**Kick-off: tall end clamp for DIN rail**

Panel builders who buy our double- and triple-level terminal blocks need an end clamp that stops the row from sliding and keeps the upper levels from fanning out. We plan 500,000 a year.

**Fit**
- EN 60715 top-hat rail: 35 ± 0.3 mm over the lips, 27 mm over the trough, either 7.5 mm deep with lips 1 mm thick or 15 mm deep with lips 1.5 mm thick. It should also fit the 32 mm G rail, which has inward lips 1.5 mm thick.
- The standard asks for a catch of 1 to 3.5 mm behind each lip, and nothing more than 5.5 mm behind the lip tops.
- At most 12 mm along the rail, 65 mm across it and 60 mm over the panel on the shallow rail.
- Back the blocks up to 45 mm over the panel. Their top level is 20 mm wide, centred on the rail.
- Carry two of our marker tags, one readable from the front and one from the side. The tag foot is 6.2 mm wide, 0.4 mm thick and 8 mm long.

**Use**
- It goes on between fitted blocks with no more than 50 N of hand force, and locks and releases from the front with a 4 mm flat screwdriver. Neighbours stay in place.
- Locked, it holds 100 N along the rail, pushed low on the stack, both new and after years in service.
- Indoor cabinets, -25 to 70 °C. Flame class UL 94 V-2 or better.
- Live terminals sit alongside, so none of the clamp's metal may come within 1.5 mm of a side face.

**Making it**
Factory cost should stay under €0.25. We are a plastics moulding shop. The toolroom will maintain one side action per tool, and assembly has one operator, about ten seconds a clamp.

## Design

**What 100 N asks of two thin lips**

The clamp can only hold by friction, since the rail is smooth along its length. I take a friction of 0.25 between nylon and zinc. The normal forces must then add up to 100 / 0.25 = 400 N, on lips that vary by 0.6 mm in width and come in two thicknesses. Yet the clamp must go on with 50 N of hand force.

A screwless clip is the cheapest answer. I estimate that a sprung jaw that snaps on with 21 N slides at about 9 N. Stiffened until it held 100 N, it would need 21 × 100 / 9 = 233 N to fit, so snapping and locking have to be separate actions. A soft jaw catches the rail, and a screw then stiffens and loads it.

A pressed steel bracket would be strong, but the face that backs the upper levels would itself be bare metal beside live terminals. A plastic body with a separate sliding jaw keeps the metal inside, but adds a piece to load and a joint to guide. Ten seconds of labour and €0.25 favour one moulding with its springs built in, plus screws that need no nuts.

**Layout across the rail**

I put a rigid hook on the right lip and the sprung jaw on the left. The body is 55.5 mm across, 10 mm along the rail, and reaches 51.5 mm over the panel. The 65 mm allowance lets one screw stand outside the left lip, at 21.7 mm from the middle, where it can press the back of the jaw.

A tower from 16.2 mm left to 11.4 mm right of the middle backs the top level. Lower shoulders stand on either side of it, at 23.3 and 35 mm over the panel.

One screw is not enough. On the narrowest rail I estimate that the outer screw alone holds 88 N. A second screw goes down the tower, 6.6 mm right of the middle, and swings a wedge-shaped foot against the right wall of the trough. That foot also serves the G rail: a nose on the centre block goes under one inward lip and the toe swings under the other.

**Ramps that multiply the squeeze**

A square slot would turn the squeeze across the rail into little more than the same normal force. I therefore cut a 35° ramp into each slot, to bear on the lower corner of a 1 mm lip. For each newton across the rail, the ramp carries 1 / sin 35° and the top of the lip 1 / tan 35°, together 3.2 N if friction is neglected. About 400 / (2 × 3.2) = 63 N across the rail is then enough.

The ramps close on a 34.7 mm rail. On a 35 mm rail they overlap each lip by 0.15 mm, so the jaw stays lightly sprung and the clamp does not rattle before it is locked. A 1.5 mm lip is too thick for the ramp and butts on a square step before it. The catches lie 1.6 mm behind the faces that rest on the lip tops, and the recess is 35.55 mm wide.

**A jaw that is soft, then stiff**

The jaw hangs in a loop: an inner neck 0.9 mm thick, an outer leg of 0.8 mm and a strap of 0.8 mm that runs under the jaw and folds up to its tooth. Bending is spread round the loop, and I estimate 3.8% strain when it snaps over a nominal 1 mm lip. That rules out glass-filled nylon, which is too brittle for it. Acetal would spring well but misses the flame class. I choose unfilled PA6 in a V-2 grade, conditioned in moist air before use.

An upturned lip outside the leg leaves a 1.3 mm notch, in which a screwdriver levers the jaw open.

**Two screws, two cams**

Both screws are the same bought part: a slotted pan head tapping screw, ISO 1481 ST2.9 × 13, zinc plated, with a plain dog point made to order, 2.3 mm in diameter and 3 mm long. They form their own threads in 2.4 mm pilot holes, with 6.3 mm of full bore for the outer and 5.8 mm for the inner, at least two screw diameters. The lead angle is atan(1.06 / (π × 2.9)) = 6.6°, well under the friction angle of 14°, so the thread does not run back.

Each point slides down a cam 5 mm wide in the middle of the width. The crest of the jaw's cam stands 1.4 mm into the path of the point, and that of the wedge foot 0.7 mm. The point is plain, so no thread cuts the cam. A post behind the outer screw and the centre block behind the inner one keep the screws from bending away.

The heads land on flat seats. The seats, not the fitter's wrist, set how far the feet are driven. Full travel is 3.6 / 1.06 = 3.4 turns outside and 4.1 / 1.06 = 3.9 turns inside.

**One tool, one slide**

At 500,000 a year the body is injection moulded. The tool opens along the width and parts in the middle of a 2 mm web, so both faces have pockets 4 mm deep between ribs and a rim, mostly 1.1 mm thick. Most walls along the opening direction have 0.5° of draft; the ramps and steps for the lips have none and stay square to the rail.

All the bores are upright and get narrower downward, so one slide pulls all their pins. A third bore in the right shoulder stays empty. The loop, hook, cams and wedge foot are all profiles along the width and need no further action. Round pads on the front half take the ejector pins.

The hook pulls open the right corner of the arch above the wedge foot, so a gusset of 1.5 mm radius rounds it over the middle 5 mm of the width.

The marker grooves, one on top and one on the sloping right corner, also run along the width. Each is 6.4 mm wide at the front, with retaining lips and a low stop at the rear. Draft narrows it to 6.4 - 2 × 9 × tan 0.5° = 6.24 mm at the stop, which leaves the 6.2 mm tag foot only 0.04 mm.

**Putting it together**

The operator sets the body in a nest with its bores up. The outer screw is driven to 3.6 mm above its seat and the inner one, with a long bit, to 4.1 mm. At these heights the points are clear of the feet, the jaw can snap, and the outer head is sunk 0.2 mm. A probe checks both heights.

On site the fitter hooks the right lip, rocks the clamp down, slides it against the last block and seats both screws.

**Check against the brief**

- *Size:* met, at 10 of 12 mm along the rail, 55.5 of 65 mm across and 51.5 of 60 mm over the panel.
- *Backing to 45 mm:* met for coverage, as the tower reaches past the top level's 10 mm on either side of the middle; stiffness at the top is to be tested.
- *Hold 100 N:* missed by my estimates, and still to be tested. New, with both screws seated, I estimate 134 N on a nominal 1 mm rail and 113 N on 1.5 mm lips, but 94 N with two rail tolerances at their worst together. Creep may leave about 90 N on the nominal rail. The price of a one-piece plastic spring is that it relaxes. Steel springs must therefore carry the squeeze from the screws to both feet, sized for 100 N on the worst rail after ageing, and room must be made for them: the opening jaw all but touches the post behind the outer screw.
- *Fitting force of 50 N:* to be tested; estimated at 21 N at the tooth. That leaves out the toe. Once the hook's step butts on a 1.5 mm lip, the toe stands at 12.3 + 0.3 = 12.6 mm from the middle of the rail, but the trough wall is at 27 / 2 - 1.5 = 12.0 mm. Its drag must be worked out, or the toe set back. Strain rises to about 4.8% on the widest rail. The longer tooth and the higher strap will raise both force and strain.
- *Catch of 1 to 3.5 mm:* the hook reaches about 2 mm. The jaw reaches about 1.0 mm once it is sprung on a nominal 1 mm lip, which leaves no margin, and only about 0.8 mm on 1.5 mm lips, or 0.7 mm on the widest rail, where it tilts furthest out, so missed there. The tooth must reach at least 1.0 - 0.7 = 0.3 mm further in, which raises the strain and force of snapping on. The jaw then opens wider, and its cam must be given room beside the post and under the waiting screw.
- *Depth of 5.5 mm behind the lip tops:* missed. The loop takes 7.5 - 1.5 = 6.0 mm, which I spend on the strap under the jaw. On the shallow rail it still clears the panel by 1.5 mm before the screws are tightened. The strap must rise by 6.0 - 5.5 = 0.5 mm, plus whatever it sinks when the outer screw is seated; the strain in the shorter loop has to be worked out again.
- *G rail:* to be tested.
- *Marker tags:* there is room for both at nominal size; whether the moulding tolerance fits in the 0.04 mm has to be worked out, and the grooves widened if not. Retention is to be tested.
- *Screwdriver from the front, neighbours in place:* both screw slots are reachable from straight above, and the notch with the blade tilted past the left end of the body; release is to be tested.
- *Metal 1.5 mm from the side faces:* met by the screws from the delivered height down to the seats, at about 2.1 mm with the head at the edge of its bore. It is open for the steel springs, which must keep the 1.5 mm too.
- *Flame class:* to be confirmed for the chosen V-2 grade at 0.7 mm, to which draft thins the 0.8 mm loop at the side faces.
- *-25 to 70 °C:* grip to be tested at both ends, with the steel springs in. Without them it can fall short of 100 N even before heat softens the nylon, so they must be sized for 70 °C.
- *Cost:* not costed. One moulding, one slide, two identical screws and no nuts serve it; the steel springs add to it.
- *Ten seconds of assembly:* to be timed; there are two screws to drive, and the steel springs to load.

One more weak spot: on 1.5 mm lips the seated screws strain the root of the wedge foot to an estimated 7.3%. It will take a set, and the clamp will grip less if it is later moved to a 1 mm rail. This is still unsolved: the root must be reshaped, or the foot's steel spring must take up part of the stroke, until no set remains.

**Still to be drawn**

The model below lacks these changes, and all four hold up its release:
- steel springs for both feet
- the longer tooth, with room for the jaw to open
- the higher strap
- relief for the root of the wedge foot

design.py (build123d, millimetres) builds the pieces and their assembly, and ends with product, the parts list, where each made piece names the folder of its shop programs. Its other words: bodies: what moves as one, the first standing still; joints: a tree, each at 0 in the pose drawn; holds_by: the pair that keeps a setting, or hand, or load; stops: copies that meet at the end of a range; followers: pushed along until they touch; order: each copy with the way it comes from, and how far; show: about six seconds of the product at work; stands: false if it is held, hung or bolted down; mounted: what a wall, door or bench holds; comes_out: pulls right out; prop: only held or worked on; pushed: stays until it is moved on; limbs: a latch, tab or flap that bends as part of its piece; yearly: how many are made in a year; spec: the ratings, loads, sizes and flows of such a product; tools: tool points with their payload.

FILE: design.py
"""Tall screw end clamp for DIN rail: a moulded body with two clamp screws, on a length of top-hat rail."""
from math import cos, radians, sin, tan

from build123d import *


# Rail, EN 60715 TH 35 x 7.5; the panel is z = 0 and the middle of the rail x = 0
RAIL_W, TROUGH_W, RAIL_H, RAIL_T, RAIL_R = 35, 27, 7.5, 1, 0.8
RAIL_FRONT = -28.5
RAIL_L = 50
LIP_Z = RAIL_H - RAIL_T

# Body
LENGTH, WIDTH, HEIGHT = 55.5, 10, 50
WALL, CORNER_R, ROOT_R, DRAFT = 1.1, 0.3, 0.2, 0.5
WEB = 2  # in the middle
HALF = WIDTH / 2
LEFT, TOP = -28.6, 51.5
RIGHT, SOLE = LEFT + LENGTH, TOP - HEIGHT
LOW, HIGH = 23.3, 35  # tops of the two shoulders and of the two level ribs
TOWER_L, TOWER_R, TOWER_LEAN = -16.2, 11.4, 0.5
BLOCK_L, BLOCK_NOSE, BLOCK_SOLE, BRIDGE, FLOOR_T = -5.9, -6.8, 7.9, 14.2, 1.3
BRACE_FOOT, BRACE_T, BRACE_L, BRACE_ANGLE = (-21.3, 13.7), 1.3, 18, 30

# Foot for EN 60715 top-hat rail: a recess of 35.55, with slots of 1.6 for lips 1 to 1.5 thick
LIP_X, CATCH_Z = RAIL_W / 2, RAIL_H - 1.6
HOOK_X, JAW_X = LIP_X + 0.3, -LIP_X - 0.25
RAMP_ANGLE, RAMP_LEAD = 35, 0.15  # a thin lip wedges on a ramp, a thick one butts on the step before it
RAMP_X = LIP_X - 0.15  # the ramps close on the narrowest rail, 34.7, and are drawn into a wider one, which springs the jaw
HOOK_ROOF, HOOK_SOLE, HOOK_T, HEEL_X = 8.3, 3.2, 1.5, 14.5
LOOP_ROOF, SPRING_T, NECK_X, LEG_X, NOTCH_TOP = 12.1, 0.8, -18.9, -26.2, 5
JAW_BACK, JAW_NOSE, POST_END = -21, -16.7, 6.5
JAW_SOLE = 4.1  # the strap runs on under it and folds up to the tooth
ARCH_L, ARCH_R, ARCH_ROOF = 5.1, 12.35, 14.7
TOE_X = TROUGH_W / 2 - RAIL_T - 0.2  # the toe just runs clear of the wall of the trough
CAM_W, JAW_CREST, WEDGE_CREST = 5, (-22.4, 6), (6.85, 9)  # cams in the middle of jaw and wedge foot, for the screws' points
GUSSET_R = 1.5

# Marker grooves
GROOVE_W, GROOVE_DEPTH, GROOVE_LIP = 6.4, 3.1, 0.25
RIDGE_D, RIDGE_PITCH, STOP_H, STOP_T = 0.8, 1.8, 0.5, 1
TOP_GROOVE, SIDE_GROOVE, SIDE_TILT = (-6.8, TOP - GROOVE_DEPTH), (21.6, 28.7), 60
CRADLE = GROOVE_W / 2 + WALL  # half the width of the wall round a groove

# Slotted pan head tapping screw ISO 1481 ST2.9 x 13, with a plain dog point that cannot cut its cam
SCREW_D, PITCH = 2.9, 1.06
SCREW_L = 13  # so that the feet are free to snap while the head is sunk
POINT_D, POINT_L, TIP_L, TIP_R = 2.3, 3, 0.6, 0.8
HEAD_D, HEAD_H, CROWN_R, SLOT_W, SLOT_DEPTH, SLOT_TURN = 5.5, 1.6, 0.8, 0.8, 0.8, -25

# Bores and their bosses
OUTER_X, INNER_X, SPARE_X = -21.7, 6.6, 15.9
CHAMBER_D, SHAFT_D, BOSS_D, NECK_D = 5.8, 7.2, 8.2, 5
OUTER_STEP, INNER_STEP, SPARE_STEP, SHAFT_FLOOR = 17.8, 20.6, 21.4, 32  # where the bosses step down
PILOT_D, LEAD_IN = 2.4, 0.5  # the screws form their own thread in the necks, two diameters long or more
COLLAR_D, COLLAR_END = 4.2, LOOP_ROOF - 1  # the outer neck runs on under the roof of the loop
OUTER_SEAT, INNER_SEAT, SPARE_SEAT = 17.9, 21, 21.8  # flat seats for the heads
POST_X, BLOCK_R = OUTER_X - PILOT_D / 2, INNER_X - PILOT_D / 2  # post and centre block back the screws
OUTER_STROKE, INNER_STROKE = 3.6, 4.1  # from where the screws are delivered, clear of the opened feet, to their seats
OUTER_Z, INNER_Z = OUTER_SEAT + OUTER_STROKE, INNER_SEAT + INNER_STROKE  # undersides of the heads

# Ejector pads and marks, on the front half
PAD_D, MARK_DEPTH = 1.7, 0.05
PADS = [(LEFT + WALL, LOW - WALL), (-15, 50.3), (1.5, TOP - WALL), (BLOCK_L + WALL / 2, 46.9),
        (TOWER_L + WALL, HIGH - WALL / 2), (11.5, HIGH - WALL / 2), (11.7, LOW - WALL / 2), (RIGHT - WALL, LOW - WALL / 2),
        (RIGHT - WALL, 8.3), (10.9, 15.7), (3.9, 9.1), (-25, 3.7)]
MARKS = [(-25, 11.4, 2), (-5.9, 10.4, 1.4), (9.3, 11.2, 1.4), (13.2, 8.8, 1.4), (18, 4.8, 1.8), (20.3, 33.4, 2)]

# Degrees that the jaw opens to pass a lip, and that the seated screws swing jaw and wedge foot
JAW_OPEN, JAW_SWING, WEDGE_SWING = 14, 15, 9


def by_side_groove(along, up):
    """A point measured from the middle of the sloping groove's floor."""
    c, s = cos(radians(SIDE_TILT)), sin(radians(SIDE_TILT))
    return SIDE_GROOVE[0] + along * c + up * s, SIDE_GROOVE[1] - along * s + up * c


def lip_seat(wall):
    """Underside of a slot on the right: from its end wall down the ramp, past the corner of the lip, and over the step."""
    ramp = [(x, LIP_Z + (x - RAMP_X) * tan(radians(RAMP_ANGLE))) for x in (wall, RAMP_X - RAMP_LEAD)]
    return ramp + [(RAMP_X - RAMP_LEAD, CATCH_Z)]


# The outline, anticlockwise from the left end, as (x, z) or (x, z, corner radius)
SPRING_LEG = [(LEFT, LOOP_ROOF, 3), (LEG_X, 7.1, 2), (LEG_X, SOLE + WALL, 0.4), (LEFT + WALL, SOLE + WALL, 0.4),
              (LEFT + WALL, NOTCH_TOP, 0.3), (LEFT, NOTCH_TOP, 0.5), (LEFT, SOLE, 1)]  # with the notch for a screwdriver
JAW = [(-17.5, SOLE, 1.6), (-16.25, CATCH_Z, 0.25), *[(-x, z) for x, z in reversed(lip_seat(-JAW_X))],  # lead-in and tooth
       (JAW_X, RAIL_H), (JAW_NOSE, RAIL_H), (JAW_NOSE, 8.4, 0.6), (NECK_X + SPRING_T, 9.6, 1), (NECK_X + SPRING_T, BRIDGE, 1.6)]
CENTRE_BLOCK = [(BLOCK_L, BRIDGE, 0.3), (BLOCK_L, 12.1, 0.5), (BLOCK_NOSE, 11.3, 0.8), (BLOCK_NOSE, 9.8, 0.8),  # nose for EN 60715 G 32 rail
                (BLOCK_L, BLOCK_SOLE, 1), (BLOCK_R, BLOCK_SOLE, 1), (BLOCK_R, 11.5), (ARCH_L, 13), (ARCH_L, ARCH_ROOF, CORNER_R)]
WEDGE_FOOT = [(8.6, ARCH_ROOF, 0.6), (7.5, 9.6, 2), (7.4, 6.5), (7.1, 4.4, 0.6),
              (10.7, 3.2, 0.5), (TOE_X, 4.9, 0.5), (TOE_X, 5.6, 0.3),  # tip of the toe
              (11.3, 6.6), (9.7, ARCH_ROOF, 0.6)]
HOOK = [(ARCH_R, ARCH_ROOF, 0.4), (ARCH_R, RAIL_H, 1.2), (HEEL_X, RAIL_H, 0.1), (HEEL_X, HOOK_ROOF), (HOOK_X, HOOK_ROOF, 0.7),
        *lip_seat(HOOK_X), (15.3, CATCH_Z, 0.3),  # tip of the hook
        (17, HOOK_SOLE, 3.5), (20.6, HOOK_SOLE, 3.5), (RIGHT, 7.9, 1.5)]
SHOULDERS = [(RIGHT, 25.7, 1.5), (21.6, HIGH, 1), (TOWER_R + TOWER_LEAN, HIGH, 1), (TOWER_R, TOP, 0.9),
             (TOWER_L, TOP, 1.8), (TOWER_L, LOW, 1.5), (LEFT, LOW, 1.2)]

# The window of the spring loop; a strap under it joins the spring leg to the jaw
LOOP_WINDOW = [(-27.7, LOOP_ROOF, 0.35), (LEG_X + SPRING_T, 7.3, 2), (LEG_X + SPRING_T, SOLE + SPRING_T, 0.5),
               (-18.1, SOLE + SPRING_T, 0.8), (-17.3, 5.1, 0.6), (JAW_BACK, JAW_SOLE, 0.3), (JAW_BACK, 7.3, 1),
               (NECK_X - 0.1, 9.2, 1), (NECK_X - 0.1, LOOP_ROOF, 0.7),
               (POST_X, LOOP_ROOF), (POST_X, 8.5), (-23.4, POST_END, 0.5), (-24.3, POST_END, 0.5), (-26.6, LOOP_ROOF, 0.35)]

# Each point slides down the slope of its cam, and its side then stands behind the crest
CAMS = [[(-19.5, 7.3), (-20.3, 7.9), (*JAW_CREST, 0.8), (-20.4, 4.4)],
        [(8.4, 12.2), (*WEDGE_CREST, 3), (7.7, 6.3)]]

# A gusset as wide as the cams rounds the corner of the arch that the hook pulls open
GUSSET = [(ARCH_R - 2, ARCH_ROOF), (ARCH_R, ARCH_ROOF, GUSSET_R), (ARCH_R, ARCH_ROOF - 2), (ARCH_R + WALL / 2, ARCH_ROOF + WALL / 2)]

# The rooms inside the wedge foot, and inside the rim below and above the lower level rib
WEDGE_ROOM = [(8.3, 5.1), (10.3, 4.7), (10.4, 6.3), (9.4, 11.2)]
LOWER_ROOM = [(LEFT + WALL, LOW - WALL), (LEFT + WALL, BRACE_FOOT[1]), (-20, BRACE_FOOT[1]), (-17, BRIDGE + FLOOR_T),
              (BLOCK_L + WALL, BRIDGE + FLOOR_T), (BLOCK_L + WALL, BLOCK_SOLE + FLOOR_T, 1), (ARCH_L - WALL, BLOCK_SOLE + FLOOR_T),
              (ARCH_L - WALL, ARCH_ROOF + HOOK_T, 1), (ARCH_R + WALL, ARCH_ROOF + HOOK_T, 1.4), (ARCH_R + WALL, HOOK_ROOF + HOOK_T),
              (HOOK_X + HOOK_T, HOOK_ROOF + HOOK_T, 1.5), (HOOK_X + HOOK_T, 3.5, 0.9), (RIGHT - WALL, 8.5), (RIGHT - WALL, LOW - WALL)]
UPPER_ROOM = [(TOWER_L + WALL, LOW, 3.5), (RIGHT - WALL, LOW), (RIGHT - WALL, 26.2), (*by_side_groove(CRADLE, -WALL), 1.2),
              (18.5, 31.9, 1), (18.5, HIGH - WALL), (TOWER_R + TOWER_LEAN - WALL, HIGH - WALL), (TOWER_R - WALL, TOP - WALL),
              (TOP_GROOVE[0] + CRADLE, TOP - WALL), (TOP_GROOVE[0] + CRADLE, TOP_GROOVE[1] - WALL, 1.2),
              (TOP_GROOVE[0] - CRADLE, TOP_GROOVE[1] - WALL, 1.2), (TOP_GROOVE[0] - CRADLE, TOP - WALL), (TOWER_L + WALL, TOP - WALL)]

# One side of a marker groove: floor, lip and mouth
GROOVE_SIDE = [(GROOVE_W / 2, 0), (GROOVE_W / 2, 0.9), (GROOVE_W / 2 - GROOVE_LIP, 1.2), (3.5, 2.8, 0.8), (4.8, GROOVE_DEPTH + 0.3)]
GROOVES = [Location(TOP_GROOVE), Location(SIDE_GROOVE, -SIDE_TILT)]
FRONT, REAR = Plane.XZ.offset(HALF), Plane.XZ.offset(-HALF)


def contour(points):
    """A face inside the points, with its corners rounded."""
    with BuildSketch() as face:
        with BuildLine():
            FilletPolyline([p[:2] for p in points], radius=[p[2] if len(p) > 2 else 0 for p in points], close=True)
        make_face()
    return face.sketch


def symmetric(side):
    """A contour from its right-hand side."""
    return contour(side + [(-x, *rest) for x, *rest in reversed(side)])


def turned(x, profile):
    """A round body about the upright at x, from (diameter, z) listed downward."""
    with BuildPart() as round_body:
        with BuildSketch(Plane.XZ.shift_origin((x, 0, 0))):
            Polygon((0, profile[-1][1]), *[(d / 2, z) for d, z in reversed(profile)], (0, profile[0][1]), align=None)
        revolve(axis=Axis((x, 0, 0), (0, 0, 1)))
    return round_body.part


def takes_draft(face):
    """It runs along the width, in which the mould opens, and is no seat for a lip of the rail."""
    middle = face.center()
    seat = abs(abs(middle.X) - LIP_X) < 0.5 and CATCH_Z + 0.1 < middle.Z < RAIL_H + 0.1
    return abs(face.normal_at().Y) < 0.5 and not seat


def core_pins(top):
    """The three stepped bores, as pins that hang from the height top."""
    def drafted(d, upper, lower):
        return [(d, upper), (d - 2 * (upper - lower) * tan(radians(DRAFT)), lower)]

    def screw_hole(mouth, seat, end):
        return [*drafted(CHAMBER_D, mouth, seat), (SCREW_D + 0.2, seat), *drafted(PILOT_D, seat - LEAD_IN, end - 0.1)]

    return [turned(OUTER_X, [(CHAMBER_D, top), *screw_hole(LOW, OUTER_SEAT, COLLAR_END)]),
            turned(INNER_X, [(SHAFT_D, top), *drafted(SHAFT_D, TOP, SHAFT_FLOOR + 0.5), *screw_hole(SHAFT_FLOOR, INNER_SEAT, ARCH_ROOF)]),
            turned(SPARE_X, [(CHAMBER_D, top), *screw_hole(HIGH, SPARE_SEAT, HOOK_ROOF)])]


def groove_cores():
    """The room in both marker grooves; it widens to the front, because of the stop at the rear end."""
    with BuildPart() as cores:
        for place in GROOVES:
            with BuildPart() as core:
                with BuildSketch(FRONT):
                    with Locations(place):
                        add(symmetric(GROOVE_SIDE))
                        with GridLocations(RIDGE_PITCH, 0, 2, 1):
                            Circle(RIDGE_D / 2, mode=Mode.SUBTRACT)
                extrude(amount=-WIDTH)
                draft(core.faces().filter_by(takes_draft), FRONT, -DRAFT)
        with BuildSketch(REAR):
            with Locations(*GROOVES):
                Rectangle(2 * CRADLE, 2 * STOP_H)
        extrude(amount=STOP_T, mode=Mode.SUBTRACT)
    return cores.part


def make_body():
    def neck(step, end):
        return [(BOSS_D, step), (NECK_D, step - 1.3), (NECK_D, end)]

    with BuildPart() as body:
        # Front half of the outline; the window frees the spring leg
        with BuildSketch(Plane.XZ):
            add(contour(SPRING_LEG + JAW + CENTRE_BLOCK + WEDGE_FOOT + HOOK + SHOULDERS))
            add(contour(LOOP_WINDOW), mode=Mode.SUBTRACT)
        extrude(amount=HALF, dir=(0, -1, 0))

        # Pockets between rim, ribs and brace, with rounded corners and rib roots
        with BuildSketch(FRONT):
            add([contour(WEDGE_ROOM), contour(LOWER_ROOM), contour(UPPER_ROOM)])
            with Locations((0, HIGH - WALL / 2)):
                Rectangle(LENGTH, WALL, mode=Mode.SUBTRACT)
            with Locations((TOWER_L + WALL / 2, 0), (BLOCK_L + WALL / 2, 0), (INNER_X, 0), (SPARE_X, 0)):
                Rectangle(WALL, TOP, align=(Align.CENTER, Align.MIN), mode=Mode.SUBTRACT)
            with Locations(Location(BRACE_FOOT, BRACE_ANGLE)):
                Rectangle(BRACE_L, BRACE_T, align=(Align.MIN, Align.MAX), mode=Mode.SUBTRACT)
            offset(amount=-CORNER_R, kind=Kind.INTERSECTION)
            offset(amount=CORNER_R)
        extrude(amount=HALF - WEB / 2, dir=(0, 1, 0), mode=Mode.SUBTRACT)
        draft(body.faces().filter_by(takes_draft), Plane.XZ, DRAFT)
        fillet(body.faces().filter_by(Plane.XZ).group_by(Axis.Y)[1].edges(), ROOT_R)

        # Cams and gusset, and the rear half
        with BuildSketch(Plane.XZ):
            add([contour(points) for points in (*CAMS, GUSSET)])
        extrude(amount=CAM_W / 2, dir=(0, -1, 0))
        mirror(about=Plane.XZ)

        # Bosses, each with a chamber for the head and a neck for the thread, and their bores
        shaft = [(SHAFT_D + 2 * WALL, TOP - WALL + 0.1), (SHAFT_D + 2 * WALL, SHAFT_FLOOR - 0.7), (BOSS_D, SHAFT_FLOOR - 1.3)]
        add(turned(OUTER_X, [(BOSS_D, LOW - WALL / 2), *neck(OUTER_STEP, LOOP_ROOF + WALL), (COLLAR_D, COLLAR_END)]))
        add(turned(INNER_X, [*shaft, *neck(INNER_STEP, ARCH_ROOF + WALL / 2)]))
        add(turned(SPARE_X, [(BOSS_D, HIGH - WALL / 2), *neck(SPARE_STEP, HOOK_ROOF + WALL / 2)]))
        add(core_pins(TOP + 1), mode=Mode.SUBTRACT)

        # Ejector pads and marks
        with BuildSketch(Plane.XZ):
            with Locations(*PADS):
                Circle(PAD_D / 2)
        extrude(amount=HALF, taper=DRAFT)
        with BuildSketch(FRONT):
            for x, z, d in MARKS:
                with Locations((x, z)):
                    Circle(d / 2)
        extrude(amount=-MARK_DEPTH, mode=Mode.SUBTRACT)

        # Marker grooves
        add(groove_cores(), mode=Mode.SUBTRACT)
    return body.part


def make_screw():
    """The origin is the underside of the head."""
    r, thread_end = POINT_D / 2, POINT_L - SCREW_L
    with BuildPart() as screw:
        with BuildSketch(Plane.XZ):
            add(contour([(0, -SCREW_L), (r - TIP_L, -SCREW_L, 0.3), (r, TIP_L - SCREW_L, TIP_R), (r, thread_end),
                         (SCREW_D / 2, thread_end + PITCH / 2), (SCREW_D / 2, 0),
                         (HEAD_D / 2, 0), (HEAD_D / 2, HEAD_H, CROWN_R), (0, HEAD_H)]))
        revolve(axis=Axis.Z)
        with Locations((0, 0, HEAD_H)):
            Box(2 * HEAD_D, SLOT_W, 2 * SLOT_DEPTH, mode=Mode.SUBTRACT)
    return screw.part


def make_rail():
    outside, inside, bend_r = TROUGH_W / 2, TROUGH_W / 2 - RAIL_T, RAIL_R + RAIL_T
    with BuildPart() as rail:
        with BuildSketch(Plane.XZ):
            add(symmetric([(outside, 0, bend_r), (outside, LIP_Z, RAIL_R), (RAIL_W / 2, LIP_Z), (RAIL_W / 2, RAIL_H),
                           (inside, RAIL_H, bend_r), (inside, RAIL_T, RAIL_R)]))
        extrude(amount=RAIL_L, dir=(0, 1, 0))
    return rail.part


if __name__ == "__main__":
    screw = make_screw()
    assembly = Compound(children=[
        Location((0, RAIL_FRONT, 0)) * make_rail(),  # Rail-1
        Location() * make_body(),  # Body-1
        Location((OUTER_X, 0, OUTER_Z), (0, 0, SLOT_TURN)) * screw,  # Screw-1
        Location((INNER_X, 0, INNER_Z)) * screw,  # Screw-2
    ])

OFF_FRONT, AT_REAR = HALF - RAIL_FRONT + 1, HALF - RAIL_FRONT - RAIL_L
SCREW_OUT, OUTER_HOME, INNER_HOME = -10 * 360, OUTER_STROKE / PITCH * 360, INNER_STROKE / PITCH * 360
OUTER_BITE, INNER_BITE = 475, 730  # degrees at which the screws begin to press jaw and toe on the rail; from there to the seats they spring the body tight
NECK_Z, LEG_Z, WEDGE_Z, STRAP_X = COLLAR_END - 0.1, POST_END - 0.1, ARCH_ROOF - GUSSET_R, POST_X + 0.1  # where the springs bend

product = {
    "name": "DIN rail end clamp",
    "yearly": 500000,
    "pieces": {
        "Body": {"folder": "body", "material": "PA6", "finish": "#c4c5c3 plastic"},
        "Screw": {"bought": "slotted pan head tapping screw ISO 1481 ST2.9x13 with dog point", "material": "steel", "finish": "zinc steel",
                  "threads": [{"male": True, "d": SCREW_D, "pitch": -PITCH, "from": [0, 0, 0], "to": [0, 0, POINT_L - SCREW_L]}]},
        "Rail": {"bought": "top-hat rail EN 60715 TH 35 x 7.5", "material": "steel DC01", "finish": "zinc steel", "prop": True},
    },
    "bodies": {"rail": ["Rail-1"], "clamp": ["Body-1"], "outer screw": ["Screw-1"], "inner screw": ["Screw-2"]},
    "joints": [
        {"name": "shift", "type": "slide", "on": "rail", "moves": "clamp", "at": [0, 0, RAIL_H], "axis": [0, -1, 0],
         "range": [AT_REAR, OFF_FRONT], "comes_out": True, "holds_by": ["Body-1", "Rail-1"]},  # it slides off either end
        {"name": "outer", "type": "screw", "on": "clamp", "moves": "outer screw", "at": [OUTER_X, 0, OUTER_Z], "axis": [0, 0, -1],
         "pitch": PITCH, "range": [SCREW_OUT, OUTER_HOME], "comes_out": True},
        {"name": "inner", "type": "screw", "on": "clamp", "moves": "inner screw", "at": [INNER_X, 0, INNER_Z], "axis": [0, 0, -1],
         "pitch": PITCH, "range": [SCREW_OUT, INNER_HOME], "comes_out": True},
    ],
    "limbs": [
        {"name": "jaw", "of": "Body-1", "box": [[STRAP_X, -WIDTH, 0], [JAW_NOSE + 1, WIDTH, NECK_Z]],
         "at": [NECK_X + SPRING_T / 2, 0, NECK_Z], "axis": [0, -1, 0], "range": [-JAW_OPEN, JAW_SWING]},
        {"name": "leg", "of": "Body-1", "box": [[LEFT - 1, -WIDTH, 0], [STRAP_X, WIDTH, LEG_Z]],
         "at": [LEG_X + SPRING_T / 2, 0, LEG_Z], "axis": [0, -1, 0], "range": [-JAW_OPEN / 2, JAW_SWING / 2]},
        {"name": "wedge", "of": "Body-1", "box": [[BLOCK_R + 0.5, -WIDTH, 0], [(TOE_X + ARCH_R) / 2, WIDTH, WEDGE_Z]],
         "at": [9.1, 0, WEDGE_Z], "axis": [0, -1, 0], "range": [0, WEDGE_SWING]},
    ],
    "stops": [{"joint": "outer", "at": OUTER_HOME, "between": ["Screw-1", "Body-1"]},
              {"joint": "inner", "at": INNER_HOME, "between": ["Screw-2", "Body-1"]}],
    "followers": [{"joint": "jaw", "between": ["jaw", "Screw-1"], "pushed": True},
                  {"joint": "leg", "between": ["leg", "jaw"], "toward": 1},  # no spring pushes the leg: the strap draws it after the jaw
                  {"joint": "wedge", "between": ["wedge", "Screw-2"], "toward": -1}],
    "order": [{"put": ["Rail-1"]},
              {"group": "clamp", "steps": [{"put": ["Body-1"]},
                                           {"put": ["Screw-1"], "from": [0, 0, 1], "travel": 20},
                                           {"put": ["Screw-2"], "from": [0, 0, 1], "travel": 45}]},
              {"put": ["@clamp"], "from": [0, -1, 0], "travel": OFF_FRONT}],  # as delivered it can also be hooked on from above and snapped down
    "show": [{"move": {"shift": -10}, "seconds": 1}, {"move": {"shift": 18}, "seconds": 1.5},
             {"move": {"outer": OUTER_BITE}, "seconds": 2}, {"move": {"inner": INNER_BITE}, "seconds": 1.5}],
    "stands": False,
    "mounted": ["Rail-1"],
    "spec": {"mates": [["Body-1", "DIN foot"], ["Rail-1", "DIN rail"]],
             "size": [LENGTH, None, TOP],  # height over the panel, on the rail
             "loads": [{"on": "Body-1", "newtons": 100, "way": [0, 1, 0], "at": [0, -HALF, BRIDGE]}],  # thrust of the terminal blocks
             # Seated, the screws press jaw and toe on the rail; the ramps make about 500 N of normal force of it
             "work": [{"drive": "outer", "by": "hand", "out": "jaw", "travel": JAW_SWING, "newtons": 400},
                      {"drive": "inner", "by": "hand", "out": "wedge", "travel": WEDGE_SWING, "newtons": 650}],
             "swap": {"pull": [0, 0, 1], "grip": "Body-1", "release": "jaw", "live": False, "tools": True}},  # with both screws backed off, a blade in the notch opens the jaw, and the clamp tilts off its hook
}
